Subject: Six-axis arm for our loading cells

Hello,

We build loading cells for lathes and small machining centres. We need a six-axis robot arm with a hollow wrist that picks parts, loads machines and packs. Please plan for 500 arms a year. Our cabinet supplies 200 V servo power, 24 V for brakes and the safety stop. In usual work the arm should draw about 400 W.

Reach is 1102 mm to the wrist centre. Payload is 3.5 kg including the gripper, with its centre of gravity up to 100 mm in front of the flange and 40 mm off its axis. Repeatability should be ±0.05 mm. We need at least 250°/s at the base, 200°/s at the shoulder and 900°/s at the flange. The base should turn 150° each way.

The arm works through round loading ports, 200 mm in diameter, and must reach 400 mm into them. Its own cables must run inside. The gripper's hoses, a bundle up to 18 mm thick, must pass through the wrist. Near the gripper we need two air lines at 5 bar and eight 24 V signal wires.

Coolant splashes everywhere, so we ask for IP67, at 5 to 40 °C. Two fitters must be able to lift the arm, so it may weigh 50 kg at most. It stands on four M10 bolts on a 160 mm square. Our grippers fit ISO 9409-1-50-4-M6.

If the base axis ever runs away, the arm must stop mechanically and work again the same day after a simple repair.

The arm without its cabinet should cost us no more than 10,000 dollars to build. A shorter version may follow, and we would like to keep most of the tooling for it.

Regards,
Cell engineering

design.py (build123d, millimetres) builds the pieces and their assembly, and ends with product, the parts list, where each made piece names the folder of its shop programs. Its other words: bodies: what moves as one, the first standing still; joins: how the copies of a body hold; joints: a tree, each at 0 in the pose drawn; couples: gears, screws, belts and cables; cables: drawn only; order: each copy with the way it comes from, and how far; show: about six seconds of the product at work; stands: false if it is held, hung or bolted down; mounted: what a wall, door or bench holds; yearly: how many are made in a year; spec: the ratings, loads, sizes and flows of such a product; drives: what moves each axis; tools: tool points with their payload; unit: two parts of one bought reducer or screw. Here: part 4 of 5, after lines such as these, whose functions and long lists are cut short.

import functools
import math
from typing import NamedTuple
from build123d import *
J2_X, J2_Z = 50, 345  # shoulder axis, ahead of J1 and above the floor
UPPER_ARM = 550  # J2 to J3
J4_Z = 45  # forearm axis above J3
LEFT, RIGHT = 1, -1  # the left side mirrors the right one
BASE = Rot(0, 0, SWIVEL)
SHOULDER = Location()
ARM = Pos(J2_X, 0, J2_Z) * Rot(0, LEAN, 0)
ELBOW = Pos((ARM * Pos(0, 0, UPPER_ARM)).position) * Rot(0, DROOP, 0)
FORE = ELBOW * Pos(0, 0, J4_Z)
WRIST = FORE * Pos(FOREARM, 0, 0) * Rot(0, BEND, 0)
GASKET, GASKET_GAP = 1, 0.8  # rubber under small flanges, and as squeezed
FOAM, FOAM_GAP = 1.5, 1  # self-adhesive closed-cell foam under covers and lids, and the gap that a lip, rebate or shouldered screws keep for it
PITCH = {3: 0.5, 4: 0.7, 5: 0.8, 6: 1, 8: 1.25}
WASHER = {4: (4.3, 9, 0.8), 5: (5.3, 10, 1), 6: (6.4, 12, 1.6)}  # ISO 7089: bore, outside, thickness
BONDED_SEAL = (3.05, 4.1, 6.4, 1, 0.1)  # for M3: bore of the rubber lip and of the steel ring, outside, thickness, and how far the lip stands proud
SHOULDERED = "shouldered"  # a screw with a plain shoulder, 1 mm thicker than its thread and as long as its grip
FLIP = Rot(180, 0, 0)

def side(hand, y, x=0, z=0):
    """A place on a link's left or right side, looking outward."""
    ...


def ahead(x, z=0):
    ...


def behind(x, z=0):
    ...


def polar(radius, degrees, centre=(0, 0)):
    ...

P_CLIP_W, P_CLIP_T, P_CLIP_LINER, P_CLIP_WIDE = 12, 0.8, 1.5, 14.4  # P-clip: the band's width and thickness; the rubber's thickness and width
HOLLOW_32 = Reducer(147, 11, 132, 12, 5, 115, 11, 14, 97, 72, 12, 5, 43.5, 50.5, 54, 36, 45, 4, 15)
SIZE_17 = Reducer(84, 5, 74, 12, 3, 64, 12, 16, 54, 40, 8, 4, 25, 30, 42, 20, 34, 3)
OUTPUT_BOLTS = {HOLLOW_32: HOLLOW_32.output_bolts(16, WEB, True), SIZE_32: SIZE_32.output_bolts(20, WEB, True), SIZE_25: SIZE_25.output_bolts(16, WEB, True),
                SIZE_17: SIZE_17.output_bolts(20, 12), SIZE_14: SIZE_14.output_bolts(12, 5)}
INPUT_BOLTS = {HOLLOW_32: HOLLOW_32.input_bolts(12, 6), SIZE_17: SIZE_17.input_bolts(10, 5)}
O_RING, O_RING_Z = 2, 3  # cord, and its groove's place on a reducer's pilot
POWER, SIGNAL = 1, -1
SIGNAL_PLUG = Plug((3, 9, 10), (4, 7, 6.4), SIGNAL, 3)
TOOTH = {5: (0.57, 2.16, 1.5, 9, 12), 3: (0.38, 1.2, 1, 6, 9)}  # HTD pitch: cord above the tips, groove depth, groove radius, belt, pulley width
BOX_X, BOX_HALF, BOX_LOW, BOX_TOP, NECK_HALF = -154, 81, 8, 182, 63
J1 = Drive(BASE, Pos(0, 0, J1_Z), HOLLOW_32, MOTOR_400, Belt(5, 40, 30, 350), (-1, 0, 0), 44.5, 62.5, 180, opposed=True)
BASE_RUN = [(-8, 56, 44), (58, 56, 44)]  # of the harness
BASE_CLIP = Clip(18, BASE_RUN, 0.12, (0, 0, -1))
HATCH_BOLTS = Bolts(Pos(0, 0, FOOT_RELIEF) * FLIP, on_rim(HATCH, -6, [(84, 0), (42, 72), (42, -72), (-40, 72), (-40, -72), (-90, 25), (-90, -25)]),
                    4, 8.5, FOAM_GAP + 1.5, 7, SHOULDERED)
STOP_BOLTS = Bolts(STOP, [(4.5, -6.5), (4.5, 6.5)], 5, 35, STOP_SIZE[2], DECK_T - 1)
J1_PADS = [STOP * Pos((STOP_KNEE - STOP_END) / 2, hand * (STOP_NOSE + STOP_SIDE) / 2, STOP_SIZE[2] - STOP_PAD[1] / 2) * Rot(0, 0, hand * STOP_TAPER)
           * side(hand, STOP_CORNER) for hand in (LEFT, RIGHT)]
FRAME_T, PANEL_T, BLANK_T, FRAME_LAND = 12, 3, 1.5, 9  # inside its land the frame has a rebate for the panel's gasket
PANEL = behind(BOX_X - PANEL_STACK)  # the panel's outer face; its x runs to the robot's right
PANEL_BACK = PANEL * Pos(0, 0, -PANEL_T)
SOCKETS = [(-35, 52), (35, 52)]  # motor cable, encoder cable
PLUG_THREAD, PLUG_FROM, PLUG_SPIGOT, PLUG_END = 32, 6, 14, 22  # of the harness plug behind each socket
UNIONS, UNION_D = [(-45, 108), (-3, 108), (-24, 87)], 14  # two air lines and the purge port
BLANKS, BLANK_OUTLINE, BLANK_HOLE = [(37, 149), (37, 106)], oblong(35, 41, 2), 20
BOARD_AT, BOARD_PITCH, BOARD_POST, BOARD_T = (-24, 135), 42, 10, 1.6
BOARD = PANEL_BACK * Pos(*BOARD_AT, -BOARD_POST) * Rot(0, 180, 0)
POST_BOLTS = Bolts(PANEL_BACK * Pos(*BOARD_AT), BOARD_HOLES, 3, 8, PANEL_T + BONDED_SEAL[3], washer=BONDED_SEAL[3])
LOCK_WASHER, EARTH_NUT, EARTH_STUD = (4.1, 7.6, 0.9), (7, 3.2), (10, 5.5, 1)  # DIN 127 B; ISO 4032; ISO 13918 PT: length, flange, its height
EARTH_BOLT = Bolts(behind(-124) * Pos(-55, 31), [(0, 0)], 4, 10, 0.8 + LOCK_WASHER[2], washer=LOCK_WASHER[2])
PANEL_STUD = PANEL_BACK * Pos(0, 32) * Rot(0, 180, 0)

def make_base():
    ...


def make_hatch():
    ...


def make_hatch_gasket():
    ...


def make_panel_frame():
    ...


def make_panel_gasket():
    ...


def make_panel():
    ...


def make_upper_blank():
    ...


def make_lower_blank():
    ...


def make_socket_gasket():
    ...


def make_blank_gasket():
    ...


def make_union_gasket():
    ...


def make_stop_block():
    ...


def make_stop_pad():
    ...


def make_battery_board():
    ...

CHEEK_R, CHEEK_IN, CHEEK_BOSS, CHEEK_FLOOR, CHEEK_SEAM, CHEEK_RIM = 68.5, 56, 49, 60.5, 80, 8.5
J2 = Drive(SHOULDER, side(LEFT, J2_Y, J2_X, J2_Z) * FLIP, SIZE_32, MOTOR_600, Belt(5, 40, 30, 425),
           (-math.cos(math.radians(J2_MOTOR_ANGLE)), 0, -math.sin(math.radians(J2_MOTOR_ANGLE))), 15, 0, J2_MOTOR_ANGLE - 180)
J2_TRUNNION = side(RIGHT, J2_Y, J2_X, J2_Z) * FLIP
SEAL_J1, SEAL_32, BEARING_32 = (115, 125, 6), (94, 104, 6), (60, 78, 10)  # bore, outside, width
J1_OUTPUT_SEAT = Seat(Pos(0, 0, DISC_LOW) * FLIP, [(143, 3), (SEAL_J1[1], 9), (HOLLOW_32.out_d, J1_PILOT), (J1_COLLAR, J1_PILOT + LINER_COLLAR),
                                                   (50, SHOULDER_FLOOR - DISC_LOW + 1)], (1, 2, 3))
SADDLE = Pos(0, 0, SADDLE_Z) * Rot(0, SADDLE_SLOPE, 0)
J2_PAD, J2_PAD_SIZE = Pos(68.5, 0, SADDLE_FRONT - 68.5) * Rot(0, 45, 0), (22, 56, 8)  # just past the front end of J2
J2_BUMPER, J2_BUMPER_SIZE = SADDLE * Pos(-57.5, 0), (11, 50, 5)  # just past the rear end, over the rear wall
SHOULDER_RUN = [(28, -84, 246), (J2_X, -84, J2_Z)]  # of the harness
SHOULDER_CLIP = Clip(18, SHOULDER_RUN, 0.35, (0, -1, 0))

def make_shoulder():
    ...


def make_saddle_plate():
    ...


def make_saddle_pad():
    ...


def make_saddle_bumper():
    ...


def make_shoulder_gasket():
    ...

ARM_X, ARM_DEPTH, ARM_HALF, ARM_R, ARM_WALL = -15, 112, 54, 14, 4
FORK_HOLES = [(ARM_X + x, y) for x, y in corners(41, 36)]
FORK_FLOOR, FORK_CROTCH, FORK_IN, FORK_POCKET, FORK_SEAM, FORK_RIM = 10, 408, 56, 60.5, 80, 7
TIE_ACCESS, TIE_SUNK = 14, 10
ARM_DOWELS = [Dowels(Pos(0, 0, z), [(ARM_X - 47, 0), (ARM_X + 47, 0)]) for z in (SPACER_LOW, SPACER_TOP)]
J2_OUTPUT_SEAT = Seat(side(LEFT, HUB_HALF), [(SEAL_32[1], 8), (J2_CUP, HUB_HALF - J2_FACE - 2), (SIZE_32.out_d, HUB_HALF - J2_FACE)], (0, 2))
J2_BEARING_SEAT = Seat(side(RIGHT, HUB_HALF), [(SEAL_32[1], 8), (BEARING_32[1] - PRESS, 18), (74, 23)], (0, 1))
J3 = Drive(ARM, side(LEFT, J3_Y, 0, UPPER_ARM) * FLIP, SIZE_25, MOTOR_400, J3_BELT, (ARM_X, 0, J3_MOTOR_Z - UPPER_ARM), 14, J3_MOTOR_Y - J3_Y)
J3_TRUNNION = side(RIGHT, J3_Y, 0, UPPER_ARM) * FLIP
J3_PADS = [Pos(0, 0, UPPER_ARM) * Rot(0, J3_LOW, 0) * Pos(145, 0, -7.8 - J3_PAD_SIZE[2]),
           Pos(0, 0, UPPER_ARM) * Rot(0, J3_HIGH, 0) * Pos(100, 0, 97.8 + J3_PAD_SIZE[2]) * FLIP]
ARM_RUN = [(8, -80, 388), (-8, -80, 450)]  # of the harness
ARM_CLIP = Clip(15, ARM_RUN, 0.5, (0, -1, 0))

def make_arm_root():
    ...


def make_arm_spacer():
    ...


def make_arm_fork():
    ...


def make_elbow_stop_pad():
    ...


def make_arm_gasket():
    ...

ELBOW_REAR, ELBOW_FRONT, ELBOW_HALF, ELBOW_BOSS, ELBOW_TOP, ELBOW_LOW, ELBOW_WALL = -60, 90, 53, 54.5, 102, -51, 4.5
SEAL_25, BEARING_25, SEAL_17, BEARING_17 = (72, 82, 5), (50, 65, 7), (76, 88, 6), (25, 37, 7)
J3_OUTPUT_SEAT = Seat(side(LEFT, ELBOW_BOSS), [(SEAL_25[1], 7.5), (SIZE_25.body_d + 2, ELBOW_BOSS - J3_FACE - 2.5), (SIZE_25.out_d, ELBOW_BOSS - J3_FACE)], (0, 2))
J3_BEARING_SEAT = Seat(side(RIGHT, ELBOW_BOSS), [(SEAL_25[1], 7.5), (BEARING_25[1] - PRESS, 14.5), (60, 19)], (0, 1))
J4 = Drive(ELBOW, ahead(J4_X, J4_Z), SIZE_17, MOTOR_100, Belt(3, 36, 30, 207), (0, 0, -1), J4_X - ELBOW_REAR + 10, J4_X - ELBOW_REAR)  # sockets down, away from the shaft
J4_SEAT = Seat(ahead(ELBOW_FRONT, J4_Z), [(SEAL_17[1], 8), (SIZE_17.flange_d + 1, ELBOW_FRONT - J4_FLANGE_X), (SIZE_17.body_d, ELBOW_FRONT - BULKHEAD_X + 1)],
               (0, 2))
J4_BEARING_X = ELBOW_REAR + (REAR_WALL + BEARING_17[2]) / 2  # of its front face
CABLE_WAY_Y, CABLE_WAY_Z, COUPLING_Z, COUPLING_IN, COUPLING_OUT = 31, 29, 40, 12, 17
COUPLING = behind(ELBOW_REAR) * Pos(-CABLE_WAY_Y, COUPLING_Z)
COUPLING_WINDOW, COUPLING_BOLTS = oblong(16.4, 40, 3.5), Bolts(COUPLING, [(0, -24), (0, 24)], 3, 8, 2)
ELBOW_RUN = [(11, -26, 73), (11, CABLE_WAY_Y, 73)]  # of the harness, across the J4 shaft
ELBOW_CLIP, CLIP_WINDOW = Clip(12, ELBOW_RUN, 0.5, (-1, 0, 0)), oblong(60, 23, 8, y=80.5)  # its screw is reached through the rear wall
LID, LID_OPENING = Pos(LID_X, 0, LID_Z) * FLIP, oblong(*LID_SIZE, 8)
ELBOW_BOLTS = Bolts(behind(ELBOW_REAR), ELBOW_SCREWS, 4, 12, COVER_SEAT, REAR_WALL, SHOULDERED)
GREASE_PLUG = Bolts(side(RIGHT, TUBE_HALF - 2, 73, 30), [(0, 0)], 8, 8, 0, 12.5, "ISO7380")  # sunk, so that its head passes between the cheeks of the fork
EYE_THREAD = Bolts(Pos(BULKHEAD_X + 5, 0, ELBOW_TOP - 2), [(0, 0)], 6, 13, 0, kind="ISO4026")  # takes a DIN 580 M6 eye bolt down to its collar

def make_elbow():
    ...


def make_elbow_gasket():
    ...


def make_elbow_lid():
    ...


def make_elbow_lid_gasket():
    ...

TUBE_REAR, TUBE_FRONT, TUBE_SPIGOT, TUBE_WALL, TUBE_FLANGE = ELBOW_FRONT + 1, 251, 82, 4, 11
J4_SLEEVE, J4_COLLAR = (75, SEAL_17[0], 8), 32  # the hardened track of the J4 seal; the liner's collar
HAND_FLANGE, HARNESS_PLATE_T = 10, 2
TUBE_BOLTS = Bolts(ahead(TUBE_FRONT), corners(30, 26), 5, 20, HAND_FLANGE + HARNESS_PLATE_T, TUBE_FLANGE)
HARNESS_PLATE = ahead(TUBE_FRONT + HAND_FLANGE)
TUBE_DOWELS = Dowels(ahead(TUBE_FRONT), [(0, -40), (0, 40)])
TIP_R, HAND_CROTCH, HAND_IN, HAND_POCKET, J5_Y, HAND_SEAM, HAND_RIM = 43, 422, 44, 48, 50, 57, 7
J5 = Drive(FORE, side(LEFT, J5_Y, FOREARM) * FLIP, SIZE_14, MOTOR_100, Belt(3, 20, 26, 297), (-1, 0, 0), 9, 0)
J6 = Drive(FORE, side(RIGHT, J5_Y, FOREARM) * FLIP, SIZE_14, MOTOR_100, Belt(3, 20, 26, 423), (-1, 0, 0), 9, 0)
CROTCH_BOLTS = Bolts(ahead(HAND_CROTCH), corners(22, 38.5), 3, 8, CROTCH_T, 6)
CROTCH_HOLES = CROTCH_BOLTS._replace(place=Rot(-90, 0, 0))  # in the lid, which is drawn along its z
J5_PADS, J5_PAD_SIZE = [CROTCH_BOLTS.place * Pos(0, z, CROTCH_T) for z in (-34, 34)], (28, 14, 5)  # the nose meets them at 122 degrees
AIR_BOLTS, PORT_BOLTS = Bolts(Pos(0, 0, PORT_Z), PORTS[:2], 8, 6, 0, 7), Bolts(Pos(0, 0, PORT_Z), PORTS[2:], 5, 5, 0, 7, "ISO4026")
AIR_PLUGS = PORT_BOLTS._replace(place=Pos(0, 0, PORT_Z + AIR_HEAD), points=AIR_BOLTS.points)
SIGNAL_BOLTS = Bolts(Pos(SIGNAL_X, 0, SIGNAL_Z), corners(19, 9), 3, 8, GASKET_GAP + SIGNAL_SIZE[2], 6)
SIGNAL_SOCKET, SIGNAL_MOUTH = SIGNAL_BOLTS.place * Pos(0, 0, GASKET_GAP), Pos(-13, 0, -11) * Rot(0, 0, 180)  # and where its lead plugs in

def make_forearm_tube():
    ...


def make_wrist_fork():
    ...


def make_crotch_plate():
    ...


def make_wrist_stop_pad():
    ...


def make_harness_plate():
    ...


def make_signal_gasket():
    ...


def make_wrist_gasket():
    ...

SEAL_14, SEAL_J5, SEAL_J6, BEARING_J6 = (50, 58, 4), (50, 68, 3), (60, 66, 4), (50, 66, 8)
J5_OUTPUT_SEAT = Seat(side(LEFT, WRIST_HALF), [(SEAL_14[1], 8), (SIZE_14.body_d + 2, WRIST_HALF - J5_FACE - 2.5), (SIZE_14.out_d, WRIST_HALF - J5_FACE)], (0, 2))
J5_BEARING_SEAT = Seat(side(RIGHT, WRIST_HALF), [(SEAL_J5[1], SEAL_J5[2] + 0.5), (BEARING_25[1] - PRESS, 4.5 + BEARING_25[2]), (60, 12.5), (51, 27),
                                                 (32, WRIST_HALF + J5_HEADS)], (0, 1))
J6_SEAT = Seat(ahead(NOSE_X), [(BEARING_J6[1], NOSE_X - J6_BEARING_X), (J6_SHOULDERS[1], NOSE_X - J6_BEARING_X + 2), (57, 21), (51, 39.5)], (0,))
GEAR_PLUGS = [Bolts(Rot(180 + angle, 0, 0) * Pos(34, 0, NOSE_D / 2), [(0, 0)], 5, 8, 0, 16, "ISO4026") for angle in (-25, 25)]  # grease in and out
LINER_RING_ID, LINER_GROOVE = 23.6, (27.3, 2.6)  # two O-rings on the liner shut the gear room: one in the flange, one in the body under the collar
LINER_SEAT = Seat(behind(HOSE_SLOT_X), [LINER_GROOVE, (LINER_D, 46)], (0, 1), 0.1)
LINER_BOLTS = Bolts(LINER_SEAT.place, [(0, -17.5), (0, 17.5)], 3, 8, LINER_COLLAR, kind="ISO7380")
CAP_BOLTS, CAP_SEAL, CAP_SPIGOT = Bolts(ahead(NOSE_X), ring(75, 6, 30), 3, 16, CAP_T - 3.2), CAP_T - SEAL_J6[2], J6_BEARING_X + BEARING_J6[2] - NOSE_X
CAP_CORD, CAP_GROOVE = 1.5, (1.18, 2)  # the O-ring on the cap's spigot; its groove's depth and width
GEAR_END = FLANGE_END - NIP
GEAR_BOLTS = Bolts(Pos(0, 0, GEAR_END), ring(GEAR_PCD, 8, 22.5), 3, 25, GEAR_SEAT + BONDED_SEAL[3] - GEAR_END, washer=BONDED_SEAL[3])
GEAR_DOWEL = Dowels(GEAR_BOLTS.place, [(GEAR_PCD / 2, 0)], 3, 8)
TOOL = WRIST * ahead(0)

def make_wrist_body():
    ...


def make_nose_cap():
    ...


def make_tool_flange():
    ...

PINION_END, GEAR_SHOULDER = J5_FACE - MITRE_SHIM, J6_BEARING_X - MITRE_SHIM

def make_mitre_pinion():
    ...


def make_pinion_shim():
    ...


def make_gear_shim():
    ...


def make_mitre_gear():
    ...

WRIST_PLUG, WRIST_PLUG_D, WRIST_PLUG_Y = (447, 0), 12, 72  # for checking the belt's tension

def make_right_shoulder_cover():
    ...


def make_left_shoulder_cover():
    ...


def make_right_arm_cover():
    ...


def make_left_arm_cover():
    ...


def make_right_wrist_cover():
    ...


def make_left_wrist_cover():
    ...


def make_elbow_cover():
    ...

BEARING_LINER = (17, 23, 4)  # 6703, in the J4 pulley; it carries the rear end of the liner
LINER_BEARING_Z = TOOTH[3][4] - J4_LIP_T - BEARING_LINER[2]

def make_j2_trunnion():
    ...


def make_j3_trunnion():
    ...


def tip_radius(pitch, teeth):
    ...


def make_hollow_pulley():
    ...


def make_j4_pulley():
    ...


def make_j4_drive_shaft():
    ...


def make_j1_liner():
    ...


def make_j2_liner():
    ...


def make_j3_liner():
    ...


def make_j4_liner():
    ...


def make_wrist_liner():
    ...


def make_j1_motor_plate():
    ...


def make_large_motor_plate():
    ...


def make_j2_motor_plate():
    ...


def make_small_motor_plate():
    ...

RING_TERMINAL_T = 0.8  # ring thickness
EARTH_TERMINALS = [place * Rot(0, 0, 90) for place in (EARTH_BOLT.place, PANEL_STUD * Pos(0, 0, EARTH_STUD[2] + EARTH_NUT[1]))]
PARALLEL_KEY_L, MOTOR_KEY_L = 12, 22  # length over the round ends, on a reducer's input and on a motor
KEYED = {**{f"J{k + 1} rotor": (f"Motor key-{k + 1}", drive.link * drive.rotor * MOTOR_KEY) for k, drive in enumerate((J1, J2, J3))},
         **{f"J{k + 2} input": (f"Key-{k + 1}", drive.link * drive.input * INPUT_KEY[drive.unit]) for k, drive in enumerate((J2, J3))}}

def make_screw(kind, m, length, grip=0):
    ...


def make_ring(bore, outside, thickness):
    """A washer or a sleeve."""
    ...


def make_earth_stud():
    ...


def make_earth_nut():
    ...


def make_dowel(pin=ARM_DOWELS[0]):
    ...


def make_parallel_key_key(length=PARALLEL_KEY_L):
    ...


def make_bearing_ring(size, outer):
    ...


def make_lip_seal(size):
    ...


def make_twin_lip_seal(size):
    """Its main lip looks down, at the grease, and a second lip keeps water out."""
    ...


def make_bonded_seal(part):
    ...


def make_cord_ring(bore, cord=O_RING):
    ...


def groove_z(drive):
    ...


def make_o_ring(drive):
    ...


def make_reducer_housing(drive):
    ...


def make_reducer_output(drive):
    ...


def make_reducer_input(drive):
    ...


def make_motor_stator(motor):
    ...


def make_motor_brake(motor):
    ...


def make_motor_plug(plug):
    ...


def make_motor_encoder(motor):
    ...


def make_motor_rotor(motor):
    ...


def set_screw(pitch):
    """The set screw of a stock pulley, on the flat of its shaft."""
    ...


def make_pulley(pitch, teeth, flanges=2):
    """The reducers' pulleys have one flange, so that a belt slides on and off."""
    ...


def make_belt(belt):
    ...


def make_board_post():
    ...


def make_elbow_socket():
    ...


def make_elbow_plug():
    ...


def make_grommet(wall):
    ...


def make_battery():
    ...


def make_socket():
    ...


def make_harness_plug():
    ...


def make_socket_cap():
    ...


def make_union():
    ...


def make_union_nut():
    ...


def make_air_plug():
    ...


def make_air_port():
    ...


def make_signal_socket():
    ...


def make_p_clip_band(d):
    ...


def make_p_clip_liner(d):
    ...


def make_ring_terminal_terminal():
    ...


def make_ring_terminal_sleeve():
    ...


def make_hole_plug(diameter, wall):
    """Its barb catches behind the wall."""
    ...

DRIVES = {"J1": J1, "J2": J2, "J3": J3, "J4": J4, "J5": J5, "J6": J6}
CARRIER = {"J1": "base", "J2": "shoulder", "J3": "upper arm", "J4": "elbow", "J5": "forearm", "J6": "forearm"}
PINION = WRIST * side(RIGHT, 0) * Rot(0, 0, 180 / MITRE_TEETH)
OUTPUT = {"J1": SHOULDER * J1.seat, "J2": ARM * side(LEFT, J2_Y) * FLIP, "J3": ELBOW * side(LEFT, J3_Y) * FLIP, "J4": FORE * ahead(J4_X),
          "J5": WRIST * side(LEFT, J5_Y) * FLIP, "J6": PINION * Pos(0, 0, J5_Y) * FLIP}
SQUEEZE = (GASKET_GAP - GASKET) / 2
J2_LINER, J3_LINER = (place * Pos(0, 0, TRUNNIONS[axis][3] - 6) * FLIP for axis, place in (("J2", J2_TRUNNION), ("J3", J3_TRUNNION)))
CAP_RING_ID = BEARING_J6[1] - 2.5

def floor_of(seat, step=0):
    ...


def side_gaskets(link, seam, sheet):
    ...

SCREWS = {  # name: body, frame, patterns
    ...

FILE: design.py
    "Elbow cover screw": ("elbow", ELBOW, ELBOW_BOLTS), "Grease plug": ("elbow", ELBOW, GREASE_PLUG),
    "Eye thread plug": ("elbow", ELBOW, EYE_THREAD._replace(length=12)),
    "Wrist fork screw": ("forearm", FORE, TUBE_BOLTS), "Crotch screw": ("forearm", FORE, CROTCH_BOLTS), "Signal socket screw": ("forearm", FORE, SIGNAL_BOLTS),
    "Port plug": ("forearm", FORE, PORT_BOLTS), "Air port plug": ("forearm", FORE, AIR_PLUGS), "Elbow socket screw": ("elbow", ELBOW, COUPLING_BOLTS),
    "Wrist grease plug": ("wrist", WRIST, *GEAR_PLUGS),
    "Liner screw": ("wrist", WRIST, LINER_BOLTS), "Nose cap screw": ("wrist", WRIST, CAP_BOLTS), "Gear screw": ("flange", TOOL, GEAR_BOLTS)}
WASHERS = {name.replace("screw", "washer"): (body, link, bolts) for name, (body, link, bolts, *_) in SCREWS.items()
           if name.endswith(("output screw", "clip screw")) and bolts.washer}
BONDED = {f"{name} seal {part}": SCREWS[name] for name in ("Post screw", "Gear screw") for part in ("ring", "lip")}


def screws(name):
    _, link, *patterns = SCREWS[name]
    return [place * make_screw(bolts.kind, bolts.m, bolts.length, bolts.grip * (bolts.kind == SHOULDERED)) for bolts in patterns for place in bolts.heads(link)]


def washers(name):
    _, link, bolts = WASHERS[name]
    return [place * make_ring(*WASHER[bolts.m]) for place in bolts.seats(link)]


def bonded_seals(name):
    _, link, bolts = BONDED[name]
    return [place * make_bonded_seal(name.split()[-1]) for place in bolts.seats(link)]


def motor_plugs(kind, *drives):
    return [drive.link * drive.mount * Pos(drive.motor.socket(kind)) * make_motor_plug(drive.motor.plug(kind)) for drive in drives]


# ---------------------------------------------------------------- harness
LINKS = {"base": BASE, "shoulder": SHOULDER, "upper arm": ARM, "elbow": ELBOW, "forearm": FORE}
LEAD_DEPTH, HARNESS_BEND, ELBOW_BEND = PLUG_END - GASKET_GAP, 28, 21
# The leads are robot cable, rated for 360 degrees of twist a metre each way. A clip grips the whole bundle on each side of J1, J2 and J3,
# with the joint at the middle of its range, and a motor's leads leave it only beyond a clip, so no twist reaches a plug.
# A lead has a lane, a radius and an angle in the bundle, in each of J1 to J4 that it passes; the bundle is 18.4, 15.8, 13 and 11.2 thick there.
LANES = {"J2": ([(5.7, 3)], [(7.7, 305)]),
         "J3": ([(5.5, 230), (4.4, 335)], [(7.4, 282), (6.4, 27)]),
         "J4": ([(6.7, 135), (5.9, 232), (4.5, 157)], [(6.4, 81), (6.2, 171), (5, 78)]),
         "J5": ([(7.2, 52), (5.6, 137), (4.5, 34), (3.5, 310)], [(3.3, 146), (2.5, 246), (1.1, 239), (4.1, 250)]),
         "J6": ([(4.3, 297), (5, 60), (4.5, 287), (3.6, 20)], [(7.1, 106), (6.3, 199), (5, 114), (4.1, 74)]),
         "air": ([(0.2, 319), (1.6, 104), (4.5, 341), (3.6, 128)], [(6.2, 173), (5.9, 272), (4.5, 211), (3.6, 196)]),
         "tool": [(3.4, 87), (3.4, 186), (2.1, 96), (0, 0)]}


def through(body, *points):
    return [(body, (LINKS[body] * Pos(point)).position) for point in points]


def loop(place, start, step, *turns):
    """The corners of a loop round the z of place, a step of degrees apart; each is given as radius and height."""
    return [(place * Pos(*polar(radius, start + k * step), height)).position for k, (radius, height) in enumerate(turns)]


# Power passes the J1 motor on the left, signals and air on the right.
FEEDS = {POWER: through("base", (-112, 42.5, 54), (-70, 42.5, 44), (-36, 56, 44), BASE_RUN[0]),
         SIGNAL: through("base", (-112, -42.5, 54), (-42, -42.5, 44), (-42, 56, 44), BASE_RUN[0])}
PAST_CLIP = P_CLIP_WIDE / 2
# Before each joint the bundle lies loose in a loop: in the base, round each trunnion under its cover, where it winds and unwinds, and in the elbow's rear cover
J1_LOOP = [(x, -BASE_RUN[1][1], BASE_RUN[1][2]) for x in (BASE_RUN[1][0], 0)]
J2_LOOP = loop(side(RIGHT, 0, J2_X, J2_Z), -15, 45, (41, 82), (48, 81), (50, 83), (52, 84), (49, 84), (34, 72), (14, 53))
J3_LOOP = loop(side(RIGHT, 0, 0, UPPER_ARM), -15, 45, (39, 81), (41, 81), (40, 82), (41, 83), (41, 84), (31, 77), (14, 64))
J4_LOOP = [(-99, y, z) for y, z in ((CABLE_WAY_Y, CABLE_WAY_Z), (CABLE_WAY_Y, -23), (-35, -23), (-35, 27), (0, J4_Z))]
RUNS = [(through("base", *BASE_RUN, *J1_LOOP, (0, 0, 44)) + through("shoulder", (0, 0, 205), (30, -8, 235), SHOULDER_RUN[0], SHOULDER_CLIP.point(PAST_CLIP)),
         HARNESS_BEND),
        (through("shoulder", SHOULDER_CLIP.point(PAST_CLIP), SHOULDER_CLIP.point(23), *J2_LOOP)
         + through("upper arm", (0, -10, 0), (ARM_X, -5, 130), (-4, -20, 306), (20, -42, 356), ARM_RUN[0], ARM_CLIP.point(PAST_CLIP)), HARNESS_BEND),
        (through("upper arm", ARM_CLIP.point(PAST_CLIP), ARM_CLIP.point(80), *J3_LOOP)
         + through("elbow", (2, -26, 3), *ELBOW_RUN, (-32, CABLE_WAY_Y, 50), (ELBOW_REAR + COUPLING_IN, CABLE_WAY_Y, 50)), ELBOW_BEND)]
BRANCH = (through("elbow", (ELBOW_REAR - COUPLING_OUT, CABLE_WAY_Y, CABLE_WAY_Z), *J4_LOOP)
          + through("forearm", (TUBE_FRONT + TUBE_BOLTS.grip + 2, 0, 0)))


def stations(way, bend):
    """Where each bend of a way begins, is half done and ends: body, point, direction, and a direction across that never twists."""
    along = (way[1][1] - way[0][1]).normalized()
    across = Vector(0, 0, 1).cross(along).normalized()
    found = [(*way[0], along, across)]
    for (body, corner), (_, following) in zip(way[1:], way[2:]):
        onward, room = (following - corner).normalized(), (following - corner).length / (1 if following is way[-1][1] else 2)
        angle, hinge = along.get_angle(onward), Axis((0, 0, 0), along.cross(onward))
        reach = min(bend * math.tan(math.radians(angle / 2)) + 4 * (angle < 60), room, (corner - found[-1][1]).length)
        if (corner - found[-1][1]).length > reach + 1:
            found.append((body, corner - along * reach, along, across))
        if angle > 60:
            middle = corner + (onward - along).normalized() * reach * math.tan(math.radians(angle / 4))
            found.append((body, middle, (onward + along).normalized(), across.rotate(hinge, angle / 2)))
        found.append((body, corner + onward * reach, onward, across.rotate(hinge, angle)))
        along, across = found[-1][2:]
    return found + [(*way[-1], along, across)] * ((way[-1][1] - found[-1][1]).length > 1)


def way_point(body, point, direction, place=Location()):
    frame = LINKS[body] * place
    at = (frame * Pos(point)).position
    return body, at, ((frame * Pos(Vector(point) + Vector(direction))).position - at).normalized()


def in_lane(run, lane):
    u, v = polar(*lane)
    return [(body, point + across * u + along.cross(across) * v, along) for body, point, along, across in run]


def cable(d, finish, *points):
    return {"d": d, "finish": finish, "through": [[body, [round(c, 2) for c in point], [round(c, 3) for c in along]] for body, point, along, *_ in points]}


def pin(place, depth, lane=(0, 0)):
    u, v = polar(*lane)
    return way_point("base", (place[0] + u, place[1] + v, -depth), (0, 0, -1), PANEL)


def trunk(kind, lanes, union=None):
    """From the panel along a lead's lanes."""
    feed = [(body, point, -along, -across) for body, point, along, across in stations(FEEDS[kind][::-1], HARNESS_BEND)[::-1]]
    start = [pin(union, 18)] if union else in_lane([(*pin(SOCKETS[kind == SIGNAL], LEAD_DEPTH), feed[0][3])], lanes[0])
    return start + in_lane(feed, lanes[0]) + [point for run, lane in zip(RUNS, lanes) for point in in_lane(stations(*run)[1:], lane)]


def wrist_lead(d, finish, kind, lanes, *tail, union=None):
    """It is parted at the elbow's socket."""
    return [cable(d, finish, *trunk(kind, lanes, union)), cable(d, finish, *in_lane(stations(BRANCH, HARNESS_BEND), lanes[-1]), *tail)]


def motor_leads(axis, *vias, rearward=False, short=0):
    """Power with brake (orange) and encoder (green). vias are the corners of each one's way from the bundle, which it leaves short of its run's end
    by so many stations; in the wrist they are way points."""
    drive, body, leads = DRIVES[axis], CARRIER[axis], []
    for k, (kind, finish) in enumerate(((POWER, "orange rubber"), (SIGNAL, "green rubber"))):
        plug, socket = drive.motor.plug(kind), drive.mount * Pos(drive.motor.socket(kind))
        (length, _, height), bend = plug.body, 3.4 * plug.lead
        end = way_point(body, (length / 2, 0, -height / 2), (0, 0, 1), socket) if rearward else way_point(body, (length, 0, 0), (-1, 0, 0), socket)
        if body == "forearm":
            leads += wrist_lead(plug.lead, finish, kind, LANES[axis][k], *(way_point(body, *point) for point in vias[k]), end)
            continue
        *run, (_, start, along) = trunk(kind, LANES[axis][k])[:-short or None] if axis in LANES else [pin(SOCKETS[k], LEAD_DEPTH, (11, -90))]
        way = [(body, start), (body, start + along * bend), *through(body, *vias[k]), (body, end[1] - end[2] * bend), end[:2]]
        leads.append(cable(plug.lead, finish, *run, *stations(way, bend)))
    return leads


if __name__ == "__main__":
    assembly = Compound(children=[
        BASE * make_base(),  # Base-1
        BASE * HATCH_BOLTS.place * make_hatch_gasket(),  # Hatch gasket-1
        BASE * HATCH_BOLTS.place * Pos(0, 0, FOAM_GAP) * make_hatch(),  # Hatch-1
        BASE * behind(BOX_X) * make_panel_frame(),  # Panel frame-1
        BASE * behind(BOX_X - FRAME_T + FOAM_GAP) * make_panel_gasket(),  # Panel gasket-1
        BASE * PANEL * make_panel(),  # Panel-1
        *[BASE * PANEL * Pos(*spot, SQUEEZE) * make_blank_gasket() for spot in BLANKS],  # Blank gasket
        *[BASE * PANEL * Pos(*spot, SQUEEZE) * make_socket_gasket() for spot in SOCKETS],  # Socket gasket
        BASE * PANEL * Pos(*BLANKS[0], GASKET_GAP) * make_upper_blank(),  # Upper blank-1
        BASE * PANEL * Pos(*BLANKS[1], GASKET_GAP) * make_lower_blank(),  # Lower blank-1
        BASE * PANEL * Pos(*SOCKETS[0], GASKET_GAP) * make_socket(),  # Power socket-1
        BASE * PANEL * Pos(*SOCKETS[1], GASKET_GAP) * make_socket(),  # Encoder socket-1
        *[BASE * PANEL * Pos(*spot, GASKET_GAP) * make_socket_cap() for spot in SOCKETS],  # Socket cap
        *[BASE * PANEL * Pos(*spot, SQUEEZE) * make_union_gasket() for spot in UNIONS],  # Union gasket
        *[BASE * PANEL * Pos(*spot, GASKET_GAP) * make_union() for spot in UNIONS],  # Air union
        *[BASE * PANEL_BACK * Pos(spot) * make_union_nut() for spot in UNIONS],  # Union nut
        *[BASE * PANEL * Pos(*spot, GASKET_GAP) * make_air_plug() for spot in UNIONS],  # Air plug
        *[BASE * spot * make_board_post() for spot in POST_BOLTS.spots(-BOARD_POST)],  # Board post
        BASE * PANEL * Pos(*SOCKETS[0], GASKET_GAP) * make_harness_plug(),  # Power harness plug-1
        BASE * PANEL * Pos(*SOCKETS[1], GASKET_GAP) * make_harness_plug(),  # Encoder harness plug-1
        *[place * make_parallel_key_key() for name, place in KEYED.values() if name.startswith("Key")],  # Key
        *[place * make_parallel_key_key(MOTOR_KEY_L) for name, place in KEYED.values() if name.startswith("Motor")],  # Motor key
        BASE * BOARD * make_battery_board(),  # Battery board-1
        BASE * BOARD * Pos(0, 0, BOARD_T) * make_battery(),  # Battery-1
        BASE * STOP_BOLTS.place * make_stop_block(),  # Stop block-1
        *[BASE * pad * make_stop_pad() for pad in J1_PADS],  # Stop pad
        *[BASE * place * make_ring_terminal_terminal() for place in EARTH_TERMINALS],  # Earth terminal
        *[BASE * place * make_ring_terminal_sleeve() for place in EARTH_TERMINALS],  # Earth terminal sleeve
        *[BASE * place * Pos(0, 0, RING_TERMINAL_T) * make_ring(*LOCK_WASHER) for place in EARTH_TERMINALS],  # Earth washer
        BASE * PANEL_STUD * make_earth_stud(),  # Earth stud-1
        *[BASE * EARTH_TERMINALS[1] * Pos(0, 0, z) * make_earth_nut() for z in (-EARTH_NUT[1], EARTH_BOLT.grip)],  # Earth nut
        *screws("Earth screw"),  # Earth screw
        *motor_plugs(POWER, J1, J2, J3),  # Power plug
        *motor_plugs(POWER, J4, J5, J6),  # Small power plug
        *motor_plugs(SIGNAL, *DRIVES.values()),  # Encoder plug
        *[link * clip.foot * make_p_clip_band(clip.d) for link, clip in ((SHOULDER, SHOULDER_CLIP), (BASE, BASE_CLIP))],  # Harness clip
        *[link * clip.foot * make_p_clip_liner(clip.d) for link, clip in ((SHOULDER, SHOULDER_CLIP), (BASE, BASE_CLIP))],  # Harness clip liner
        ARM * ARM_CLIP.foot * make_p_clip_band(ARM_CLIP.d),  # Arm harness clip-1
        ARM * ARM_CLIP.foot * make_p_clip_liner(ARM_CLIP.d),  # Arm harness clip liner-1
        ELBOW * ELBOW_CLIP.foot * make_p_clip_band(ELBOW_CLIP.d),  # Elbow harness clip-1
        ELBOW * ELBOW_CLIP.foot * make_p_clip_liner(ELBOW_CLIP.d),  # Elbow harness clip liner-1
        *washers("Base clip washer"),  # Base clip washer
        *washers("Shoulder clip washer"),  # Shoulder clip washer
        *washers("Arm clip washer"),  # Arm clip washer
        *washers("Elbow clip washer"),  # Elbow clip washer
        *screws("Base clip screw"),  # Base clip screw
        *screws("Shoulder clip screw"),  # Shoulder clip screw
        *screws("Arm clip screw"),  # Arm clip screw
        *screws("Elbow clip screw"),  # Elbow clip screw
        *screws("Hatch screw"),  # Hatch screw
        *screws("Panel screw"),  # Panel screw
        *screws("Socket screw"),  # Socket screw
        *screws("Blank screw"),  # Blank screw
        *screws("Post screw"),  # Post screw
        *bonded_seals("Post screw seal ring"),  # Post screw seal ring
        *bonded_seals("Post screw seal lip"),  # Post screw seal lip
        *screws("Stop screw"),  # Stop screw
        BASE * J1.seat * make_reducer_housing(J1),  # J1 reducer housing-1
        BASE * J1.seat * Pos(0, 0, groove_z(J1)) * make_o_ring(J1),  # J1 O-ring-1
        OUTPUT["J1"] * make_reducer_output(J1),  # J1 reducer output-1
        BASE * J1.input * make_reducer_input(J1),  # J1 reducer input-1
        BASE * J1.mount * make_motor_stator(J1.motor),  # J1 motor stator-1
        BASE * J1.mount * make_motor_brake(J1.motor),  # J1 motor brake-1
        BASE * J1.mount * make_motor_encoder(J1.motor),  # J1 motor encoder-1
        BASE * J1.rotor * make_motor_rotor(J1.motor),  # J1 motor rotor-1
        BASE * J1.small * make_pulley(J1.belt.pitch, J1.belt.small),  # J1 motor pulley-1
        *screws("J1 input screw"),  # J1 input screw
        BASE * J1.band * make_belt(J1.belt),  # J1 belt-1
        *screws("J1 flange screw"),  # J1 flange screw
        *screws("J1 output screw"),  # J1 output screw
        *washers("J1 output washer"),  # J1 output washer
        *screws("J1 motor screw"),  # J1 motor screw
        *screws("J1 motor set screw"),  # J1 motor set screw
        *screws("J1 plate screw"),  # J1 plate screw
        BASE * J1.large * make_hollow_pulley(),  # Hollow pulley-1
        BASE * J1.mount * make_j1_motor_plate(),  # J1 motor plate-1
        SHOULDER * make_shoulder(),  # Shoulder-1
        SHOULDER * floor_of(J1_OUTPUT_SEAT, 1) * make_lip_seal(SEAL_J1),  # J1 seal-1
        OUTPUT["J1"] * Pos(0, 0, HOLLOW_32.face) * make_j1_liner(),  # J1 liner-1
        SHOULDER * J2_BUMPER * make_saddle_bumper(),  # Saddle bumper-1
        SHOULDER * J2_PAD * make_saddle_pad(),  # Saddle pad-1
        SHOULDER * SADDLE * make_saddle_plate(),  # Saddle plate-1
        *side_gaskets(SHOULDER, CHEEK_SEAM, make_shoulder_gasket()),  # Shoulder gasket
        SHOULDER * make_left_shoulder_cover(),  # Left shoulder cover-1
        SHOULDER * make_right_shoulder_cover(),  # Right shoulder cover-1
        *screws("Saddle screw"),  # Saddle screw
        *screws("Left shoulder cover screw"),  # Left shoulder cover screw
        *screws("Right shoulder cover screw"),  # Right shoulder cover screw
        SHOULDER * J2.seat * make_reducer_housing(J2),  # J2 reducer housing-1
        SHOULDER * J2.seat * Pos(0, 0, groove_z(J2)) * make_o_ring(J2),  # J2 O-ring-1
        OUTPUT["J2"] * make_reducer_output(J2),  # J2 reducer output-1
        SHOULDER * J2.input * make_reducer_input(J2),  # J2 reducer input-1
        SHOULDER * J2.mount * make_motor_stator(J2.motor),  # J2 motor stator-1
        SHOULDER * J2.mount * make_motor_brake(J2.motor),  # J2 motor brake-1
        SHOULDER * J2.mount * make_motor_encoder(J2.motor),  # J2 motor encoder-1
        SHOULDER * J2.rotor * make_motor_rotor(J2.motor),  # J2 motor rotor-1
        SHOULDER * J2.small * make_pulley(J2.belt.pitch, J2.belt.small),  # J2 motor pulley-1
        SHOULDER * J2.large * make_pulley(J2.belt.pitch, J2.belt.large, 1),  # J2 input pulley-1
        *screws("J2 input set screw"),  # J2 input set screw
        SHOULDER * J2.band * make_belt(J2.belt),  # J2 belt-1
        *screws("J2 flange screw"),  # J2 flange screw
        *screws("J2 output screw"),  # J2 output screw
        *washers("J2 output washer"),  # J2 output washer
        *screws("J2 motor screw"),  # J2 motor screw
        *screws("J2 motor set screw"),  # J2 motor set screw
        *screws("J2 plate screw"),  # J2 plate screw
        SHOULDER * J2.mount * Pos(0, 0, J2.motor.plate_t) * FLIP * make_j2_motor_plate(),  # J2 motor plate-1
        SHOULDER * J2_TRUNNION * make_j2_trunnion(),  # J2 trunnion-1
        SHOULDER * J2_LINER * make_j2_liner(),  # J2 liner-1
        SHOULDER * J2_TRUNNION * Pos(0, 0, O_RING_Z) * make_o_ring(J2),  # J2 trunnion O-ring-1
        *screws("J2 trunnion screw"),  # J2 trunnion screw
        ARM * floor_of(J2_BEARING_SEAT, 1) * make_bearing_ring(BEARING_32, False),  # J2 bearing inner ring-1
        ARM * floor_of(J2_BEARING_SEAT, 1) * make_bearing_ring(BEARING_32, True),  # J2 bearing outer ring-1
        *[ARM * floor_of(seat) * make_lip_seal(SEAL_32) for seat in (J2_OUTPUT_SEAT, J2_BEARING_SEAT)],  # J2 seal
        ARM * make_arm_root(),  # Arm root-1
        ARM * make_arm_spacer(),  # Arm spacer-1
        ARM * make_arm_fork(),  # Arm fork-1

        *[ARM * pad * make_elbow_stop_pad() for pad in J3_PADS],  # Elbow stop pad
        *[place * make_dowel() for pins in ARM_DOWELS for place in pins.pins(ARM)],  # Arm dowel
        *[ARM * Pos(x, y, FORK_CROTCH) * make_hole_plug(TIE_ACCESS, 5) for x, y in FORK_HOLES],  # Access plug
        *side_gaskets(ARM, FORK_SEAM, make_arm_gasket()),  # Arm gasket
        ARM * make_left_arm_cover(),  # Left arm cover-1
        ARM * make_right_arm_cover(),  # Right arm cover-1
        *screws("Tie bolt"),  # Tie bolt
        *screws("Arm fork screw"),  # Arm fork screw
        *screws("Left arm cover screw"),  # Left arm cover screw
        *screws("Right arm cover screw"),  # Right arm cover screw
        ARM * J3.seat * make_reducer_housing(J3),  # J3 reducer housing-1
        ARM * J3.seat * Pos(0, 0, groove_z(J3)) * make_o_ring(J3),  # J3 O-ring-1
        OUTPUT["J3"] * make_reducer_output(J3),  # J3 reducer output-1
        ARM * J3.input * make_reducer_input(J3),  # J3 reducer input-1
        ARM * J3.mount * make_motor_stator(J3.motor),  # J3 motor stator-1
        ARM * J3.mount * make_motor_brake(J3.motor),  # J3 motor brake-1
        ARM * J3.mount * make_motor_encoder(J3.motor),  # J3 motor encoder-1
        ARM * J3.rotor * make_motor_rotor(J3.motor),  # J3 motor rotor-1
        ARM * J3.small * make_pulley(J3.belt.pitch, J3.belt.small),  # J3 motor pulley-1
        ARM * J3.large * make_pulley(J3.belt.pitch, J3.belt.large, 1),  # J3 input pulley-1
        *screws("J3 input set screw"),  # J3 input set screw
        ARM * J3.band * make_belt(J3.belt),  # J3 belt-1
        *screws("J3 flange screw"),  # J3 flange screw
        *screws("J3 output screw"),  # J3 output screw
        *washers("J3 output washer"),  # J3 output washer
        *screws("J3 motor screw"),  # J3 motor screw
        *screws("J3 motor set screw"),  # J3 motor set screw
        *screws("J3 plate screw"),  # J3 plate screw
        ARM * J3.mount * make_large_motor_plate(),  # Large motor plate-1
        ARM * J3_TRUNNION * make_j3_trunnion(),  # J3 trunnion-1
        ARM * J3_LINER * make_j3_liner(),  # J3 liner-1
        ARM * J3_TRUNNION * Pos(0, 0, O_RING_Z) * make_o_ring(J3),  # J3 trunnion O-ring-1
        *screws("J3 trunnion screw"),  # J3 trunnion screw
        ELBOW * floor_of(J3_BEARING_SEAT, 1) * make_bearing_ring(BEARING_25, False),  # J3 bearing inner ring-1
        ELBOW * floor_of(J3_BEARING_SEAT, 1) * make_bearing_ring(BEARING_25, True),  # J3 bearing outer ring-1
        *[ELBOW * floor_of(seat) * make_lip_seal(SEAL_25) for seat in (J3_OUTPUT_SEAT, J3_BEARING_SEAT)],  # J3 seal
        ELBOW * make_elbow(),  # Elbow housing-1
        ELBOW * ELBOW_BOLTS.place * make_elbow_gasket(),  # Elbow gasket-1
        ELBOW * COUPLING * make_elbow_socket(),  # Elbow socket-1
        ELBOW * COUPLING * make_elbow_plug(),  # Elbow plug-1
        *screws("Elbow socket screw"),  # Elbow socket screw
        ELBOW * make_elbow_cover(),  # Elbow cover-1
        *screws("Elbow cover screw"),  # Elbow cover screw
        ELBOW * LID * make_elbow_lid_gasket(),  # Elbow lid gasket-1
        ELBOW * LID * Pos(0, 0, FOAM_GAP) * make_elbow_lid(),  # Elbow lid-1
        *screws("Elbow lid screw"),  # Elbow lid screw
        *screws("Grease plug"),  # Grease plug
        *screws("Eye thread plug"),  # Eye thread plug
        ELBOW * J4.seat * make_reducer_housing(J4),  # J4 reducer housing-1
        ELBOW * J4.seat * Pos(0, 0, groove_z(J4)) * make_o_ring(J4),  # J4 O-ring-1
        OUTPUT["J4"] * make_reducer_output(J4),  # J4 reducer output-1
        ELBOW * J4.input * make_reducer_input(J4),  # J4 reducer input-1
        ELBOW * J4.mount * make_motor_stator(J4.motor),  # J4 motor stator-1
        ELBOW * J4.mount * make_motor_brake(J4.motor),  # J4 motor brake-1
        ELBOW * J4.mount * make_motor_encoder(J4.motor),  # J4 motor encoder-1
        ELBOW * J4.rotor * make_motor_rotor(J4.motor),  # J4 motor rotor-1
        ELBOW * J4.small * make_pulley(J4.belt.pitch, J4.belt.small),  # J4 motor pulley-1
        *screws("J4 input screw"),  # J4 input screw
        ELBOW * J4.band * make_belt(J4.belt),  # J4 belt-1
        *screws("J4 flange screw"),  # J4 flange screw
        *screws("J4 output screw"),  # J4 output screw
        *screws("J4 motor screw"),  # J4 motor screw
        *screws("J4 motor set screw"),  # J4 motor set screw
        *screws("J4 plate screw"),  # J4 plate screw
        *[drive.link * drive.mount * make_small_motor_plate() for drive in (J4, J5, J6)],  # Small motor plate
        ELBOW * J4.input * FLIP * make_j4_drive_shaft(),  # J4 drive shaft-1
        ELBOW * J4.large * make_j4_pulley(),  # J4 pulley-1
        *screws("J4 pulley set screw"),  # J4 pulley set screw
        ELBOW * behind(J4_BEARING_X, J4_Z) * make_bearing_ring(BEARING_17, False),  # J4 bearing inner ring-1
        ELBOW * behind(J4_BEARING_X, J4_Z) * make_bearing_ring(BEARING_17, True),  # J4 bearing outer ring-1
        ELBOW * floor_of(J4_SEAT) * make_lip_seal(SEAL_17),  # J4 seal-1
        OUTPUT["J4"] * Pos(0, 0, SIZE_17.face) * make_j4_liner(),  # J4 liner-1
        ELBOW * J4.large * Pos(0, 0, LINER_BEARING_Z) * make_bearing_ring(BEARING_LINER, False),  # Liner bearing inner ring-1
        ELBOW * J4.large * Pos(0, 0, LINER_BEARING_Z) * make_bearing_ring(BEARING_LINER, True),  # Liner bearing outer ring-1
        FORE * ahead(TUBE_REAR - J4_SLEEVE[2]) * make_ring(*J4_SLEEVE),  # J4 seal sleeve-1
        FORE * make_forearm_tube(),  # Forearm tube-1
        FORE * make_wrist_fork(),  # Wrist fork-1
        *[place * make_dowel() for place in TUBE_DOWELS.pins(FORE)],  # Forearm dowel
        *[FORE * pad * make_wrist_stop_pad() for pad in J5_PADS],  # Wrist stop pad
        FORE * HARNESS_PLATE * make_harness_plate(),  # Harness plate-1
        FORE * HARNESS_PLATE * make_grommet(HARNESS_PLATE_T),  # Forearm grommet-1
        FORE * CROTCH_BOLTS.place * CROTCH_HOLES.place.inverse() * make_crotch_plate(),  # Crotch plate-1
        *[FORE * spot * make_air_port() for spot in AIR_BOLTS.spots()],  # Air port
        *screws("Air port plug"),  # Air port plug
        FORE * SIGNAL_BOLTS.place * Pos(0, 0, SQUEEZE) * make_signal_gasket(),  # Signal gasket-1
        FORE * SIGNAL_SOCKET * make_signal_socket(),  # Signal socket-1
        FORE * SIGNAL_SOCKET * SIGNAL_MOUTH * make_motor_plug(SIGNAL_PLUG),  # Signal plug-1
        *side_gaskets(FORE, HAND_SEAM, make_wrist_gasket()),  # Wrist gasket
        FORE * make_left_wrist_cover(),  # Left wrist cover-1
        FORE * make_right_wrist_cover(),  # Right wrist cover-1
        *[FORE * side(hand, WRIST_PLUG_Y, *WRIST_PLUG) * make_hole_plug(WRIST_PLUG_D, 2) for hand in (LEFT, RIGHT)],  # Cover plug
        *screws("Wrist fork screw"),  # Wrist fork screw
        *screws("Crotch screw"),  # Crotch screw
        *screws("Signal socket screw"),  # Signal socket screw
        *screws("Port plug"),  # Port plug
        *screws("Left wrist cover screw"),  # Left wrist cover screw
        *screws("Right wrist cover screw"),  # Right wrist cover screw
        FORE * J5.seat * make_reducer_housing(J5),  # J5 reducer housing-1
        FORE * J5.seat * Pos(0, 0, groove_z(J5)) * make_o_ring(J5),  # J5 O-ring-1
        OUTPUT["J5"] * make_reducer_output(J5),  # J5 reducer output-1
        FORE * J5.input * make_reducer_input(J5),  # J5 reducer input-1
        FORE * J5.mount * make_motor_stator(J5.motor),  # J5 motor stator-1
        FORE * J5.mount * make_motor_brake(J5.motor),  # J5 motor brake-1
        FORE * J5.mount * make_motor_encoder(J5.motor),  # J5 motor encoder-1
        FORE * J5.rotor * make_motor_rotor(J5.motor),  # J5 motor rotor-1
        FORE * J5.small * make_pulley(J5.belt.pitch, J5.belt.small),  # J5 motor pulley-1
        FORE * J5.large * make_pulley(J5.belt.pitch, J5.belt.large, 1),  # J5 input pulley-1
        *screws("J5 input set screw"),  # J5 input set screw
        FORE * J5.band * make_belt(J5.belt),  # J5 belt-1
        *screws("J5 flange screw"),  # J5 flange screw
        *screws("J5 output screw"),  # J5 output screw
        *screws("J5 motor screw"),  # J5 motor screw
        *screws("J5 motor set screw"),  # J5 motor set screw
        *screws("J5 plate screw"),  # J5 plate screw
        FORE * J6.seat * make_reducer_housing(J6),  # J6 reducer housing-1
        FORE * J6.seat * Pos(0, 0, groove_z(J6)) * make_o_ring(J6),  # J6 O-ring-1
        OUTPUT["J6"] * make_reducer_output(J6),  # J6 reducer output-1
        FORE * J6.input * make_reducer_input(J6),  # J6 reducer input-1
        FORE * J6.mount * make_motor_stator(J6.motor),  # J6 motor stator-1
        FORE * J6.mount * make_motor_brake(J6.motor),  # J6 motor brake-1
        FORE * J6.mount * make_motor_encoder(J6.motor),  # J6 motor encoder-1
        FORE * J6.rotor * make_motor_rotor(J6.motor),  # J6 motor rotor-1
        FORE * J6.small * make_pulley(J6.belt.pitch, J6.belt.small),  # J6 motor pulley-1
        FORE * J6.large * make_pulley(J6.belt.pitch, J6.belt.large, 1),  # J6 input pulley-1
        *screws("J6 input set screw"),  # J6 input set screw
        FORE * J6.band * make_belt(J6.belt),  # J6 belt-1
        *screws("J6 flange screw"),  # J6 flange screw
        *screws("J6 output screw"),  # J6 output screw
        *screws("J6 motor screw"),  # J6 motor screw
        *screws("J6 motor set screw"),  # J6 motor set screw
        *screws("J6 plate screw"),  # J6 plate screw
        WRIST * make_wrist_body(),  # Wrist body-1
        WRIST * floor_of(J5_OUTPUT_SEAT) * make_twin_lip_seal(SEAL_14),  # J5 seal-1
        WRIST * floor_of(J5_BEARING_SEAT) * make_twin_lip_seal(SEAL_J5),  # J5 bearing seal-1
        *screws("Wrist grease plug"),  # Wrist grease plug
        WRIST * floor_of(J5_BEARING_SEAT, 1) * make_bearing_ring(BEARING_25, False),  # J5 bearing inner ring-1
        WRIST * floor_of(J5_BEARING_SEAT, 1) * make_bearing_ring(BEARING_25, True),  # J5 bearing outer ring-1
        WRIST * floor_of(J6_SEAT) * make_bearing_ring(BEARING_J6, False),  # J6 bearing inner ring-1
        WRIST * floor_of(J6_SEAT) * make_bearing_ring(BEARING_J6, True),  # J6 bearing outer ring-1
        PINION * make_mitre_pinion(),  # Mitre pinion-1
        PINION * Pos(0, 0, PINION_END) * make_pinion_shim(),  # Pinion shim-1
        TOOL * make_mitre_gear(),  # Mitre gear-1
        TOOL * Pos(0, 0, GEAR_SHOULDER) * make_gear_shim(),  # Gear shim-1
        WRIST * CAP_BOLTS.place * make_nose_cap(),  # Nose cap-1
        WRIST * CAP_BOLTS.place * Pos(0, 0, CAP_SPIGOT / 2) * make_cord_ring(CAP_RING_ID, CAP_CORD),  # Nose cap O-ring-1
        WRIST * CAP_BOLTS.place * Pos(0, 0, CAP_SEAL) * make_twin_lip_seal(SEAL_J6),  # J6 seal-1
        TOOL * make_tool_flange(),  # Tool flange-1
        *[place * make_dowel(GEAR_DOWEL) for place in GEAR_DOWEL.pins(TOOL)],  # Gear dowel
        WRIST * LINER_SEAT.place * make_wrist_liner(),  # Wrist liner-1
        TOOL * Pos(0, 0, GEAR_END + LINER_GROOVE[1] / 2) * make_cord_ring(LINER_RING_ID),  # Liner O-ring-1
        WRIST * floor_of(LINER_SEAT) * Pos(0, 0, LINER_GROOVE[1] / 2) * make_cord_ring(LINER_RING_ID),  # Liner O-ring-2
        *screws("Liner screw"),  # Liner screw
        *screws("Nose cap screw"),  # Nose cap screw
        *screws("Gear screw"),  # Gear screw
        *bonded_seals("Gear screw seal ring"),  # Gear screw seal ring
        *bonded_seals("Gear screw seal lip"),  # Gear screw seal lip
    ])

# ---------------------------------------------------------------- parts list
GREY, BLACK = "#a9aaae paint", "black paint"
COUNT = {"Socket cap": 2, "Air union": 3, "Union nut": 3, "Air plug": 3, "Board post": 2, "Stop pad": 2, "Shoulder gasket": 2, "J2 seal": 2, "Elbow stop pad": 2,
         "Arm dowel": 4, "Access plug": 4, "Arm gasket": 2, "J3 seal": 2, "Forearm dowel": 2, "Air port": 2, "Wrist gasket": 2, "Cover plug": 2,
         "Power plug": 3, "Small power plug": 3, "Encoder plug": 6, "Harness clip": 2, "Harness clip liner": 2,
         "Socket gasket": 2, "Blank gasket": 2, "Union gasket": 3,
         "Wrist stop pad": 2, **{name: len(bolts.points) for name, (_, _, bolts) in (WASHERS | BONDED).items()},
         **{name: sum(len(bolts.points) for bolts in patterns) for name, (_, _, *patterns) in SCREWS.items()}}
#          reducer: kind, ratio, rated N m, grams of its three parts;  motor: watts, N m, brake N m, grams;  joint: rated, peak, degrees a second
RATINGS = {"J1": ("hollow unit 32 for 580 N m of tilt", 80, 118, (3150, 620, 590), 400, 1.27, 1.4, 1700, 100, 300, 300),
           "J2": ("high torque cup set 32 in a slim housing made to order", 100, 178, (1400, 950, 350), 600, 1.91, 1.9, 2000, 170, 400, 230),
           "J3": ("cup set 25 in a slim housing made to order", 80, 63, (640, 475, 135), 400, 1.27, 1.4, 1700, 60, 137, 360),
           "J4": ("hollow unit 17", 50, 16, (520, 210, 270), 100, 0.32, 0.32, 680, 13, 34, 550),
           "J5": ("high torque cup set 14 in a slim housing made to order", 80, 10, (260, 160, 40), 100, 0.32, 0.32, 680, 10, 23, 550),  # it bears J6's torque too
           "J6": ("cup set 14 in a slim housing made to order with its nose ground g6", 30, 4, (260, 160, 40), 100, 0.32, 0.32, 680, 4, 9, 1000)}
PLATES = {"J1": "J1 motor plate-1", "J2": "J2 motor plate-1", "J3": "Large motor plate-1", "J4": "Small motor plate-1", "J5": "Small motor plate-2",
          "J6": "Small motor plate-3"}
PULLEYS = {"J1": "Hollow pulley-1", "J2": "J2 input pulley-1", "J3": "J3 input pulley-1", "J4": "J4 pulley-1", "J5": "J5 input pulley-1",
           "J6": "J6 input pulley-1"}
PLUGS = {axis: [f"{'Power' if k < 3 else 'Small power'} plug-{k % 3 + 1}", f"Encoder plug-{k + 1}"] for k, axis in enumerate(DRIVES)}


def copies(*names):
    return [copy for name in names for copy in ([name] if name[-2] == "-" or name[0] == "@" else [f"{name}-{k + 1}" for k in range(COUNT.get(name, 1))])]


def made(material, finish, *names):
    return {name: {"folder": name.lower().replace(" ", "_"), "material": material, "finish": finish} for name in names}


def bought(name, material, finish, grams, **more):
    return {"bought": name, "material": material, "finish": finish, "grams": grams, **more}


def thread(male, d, pitch, z0, z1):
    return {"male": male, "d": d, "pitch": pitch, "from": [0, 0, z0], "to": [0, 0, z1]}


def bearing(name, kind, grams):
    return {f"{name} bearing {part} ring": bought(kind, "bearing steel", "bright steel", round(grams * share)) for part,
            share in (("inner", 0.35), ("outer", 0.65))}


def lip_seal(size, lips=""):
    return bought("thin section shaft seal {} x {} x {}, {}NBR, made to order".format(*size, lips), "rubber NBR", "black rubber", round(size[0] * size[2] / 35))


def bonded_seal(part):
    lip, _, outside, thickness, _ = BONDED_SEAL
    return bought(f"bonded seal M3, {lip} x {outside} x {thickness}, nitrile", *{"ring": ("stainless steel", "bright steel", 0.15), "lip": ("rubber NBR", "black rubber", 0.01)}[part])


def p_clip(name, clip, *grams):
    unit = f"P-clip {clip.d} mm, band {P_CLIP_W} wide, rubber-lined steel, M5"
    return {name: bought(unit, "zinc steel", "zinc steel", grams[0]), f"{name} liner": bought(unit, "rubber", "black rubber", grams[1], flexible=True)}


def o_ring(bore, cord=O_RING):
    return {"bought": f"ORING {bore:g}x{cord}", "material": "rubber NBR"}


def stock_screw(bolts):
    m, grip = bolts.m, bolts.grip
    if bolts.kind != SHOULDERED:
        return {"bought": f"{bolts.kind} M{m}x{bolts.length}", "finish": "zinc steel"}
    return bought(f"low head shoulder screw M{m} x {bolts.length - grip:g}, shoulder {m + 1} x {grip:g}", "steel", "zinc steel",
                  round(m * m * (bolts.length + 3 * m) / 160, 1), threads=[thread(True, m, PITCH[m], -grip, -bolts.length)])


def panel_socket(poles):
    return bought(f"circular connector size 24, through-bulkhead flange socket, {poles}", "aluminium", "zinc steel", 85,
                  threads=[thread(True, 38, 1.5, 7, 21), thread(True, PLUG_THREAD, 1.5, -PLUG_FROM, -PLUG_SPIGOT)])


def harness_plug(poles):
    return bought(f"circular connector size 24, keyed cable plug with coupling nut and cable clamp, {poles}", "aluminium", "zinc steel", 35,
                  threads=[thread(False, PLUG_THREAD, 1.5, -PLUG_FROM - 0.5, -PLUG_SPIGOT)])


def stock_pulley(pitch, teeth):
    screw = set_screw(pitch)
    return bought(f"timing pulley HTD {pitch}M, {teeth} teeth, {TOOTH[pitch][3]} mm belt, bore {2 * (screw.place.position.X - screw.through):g}",
                  "aluminium 6061", "aluminium",
                  round(tip_radius(pitch, teeth) ** 2 * TOOTH[pitch][4] / 140), threads=screw.threads())


def drive_pieces(axis):
    drive, (kind, ratio, rated, grams, watts, torque, brake, motor_grams, *_) = DRIVES[axis], RATINGS[axis]
    unit, belt = drive.unit, drive.belt
    reducer = f"strain wave reducer, {kind}, {ratio} to 1, {rated} N m, with crossed roller output bearing"
    motor = f"AC servo motor {watts} W 200 V, {torque} N m, 6000 rpm, {drive.motor.square} mm flange, with 24 V brake {brake} N m and absolute encoder"
    return {f"{axis} reducer housing": bought(reducer, "alloy steel", "grey steel", grams[0]),
            f"{axis} reducer output": bought(reducer, "bearing steel", "bright steel", grams[1], threads=OUTPUT_BOLTS[unit].threads()),
            f"{axis} reducer input": bought(reducer, "alloy steel", "bright steel", grams[2], threads=INPUT_BOLTS[unit].threads() if unit.bore else []),
            f"{axis} O-ring": o_ring(unit.body_d - 1.5 * O_RING),
            f"{axis} motor stator": bought(motor, "aluminium", "black paint", round(0.53 * motor_grams)),
            f"{axis} motor brake": bought(motor, "steel", "grey steel", round(0.24 * motor_grams)),
            f"{axis} motor encoder": bought(motor, "PBT-GF30", "red plastic", round(0.05 * motor_grams)),
            f"{axis} motor rotor": bought(motor, "steel", "bright steel", round(0.18 * motor_grams)),
            f"{axis} motor pulley": stock_pulley(belt.pitch, belt.small),
            **({} if unit.bore else {f"{axis} input pulley": stock_pulley(belt.pitch, belt.large)}),
            f"{axis} belt": bought(f"timing belt HTD {belt.pitch}M, {TOOTH[belt.pitch][3]} wide, endless, {belt.length} long", "rubber", "black rubber",
                                   round(belt.length * belt.pitch ** 2 / 800))}
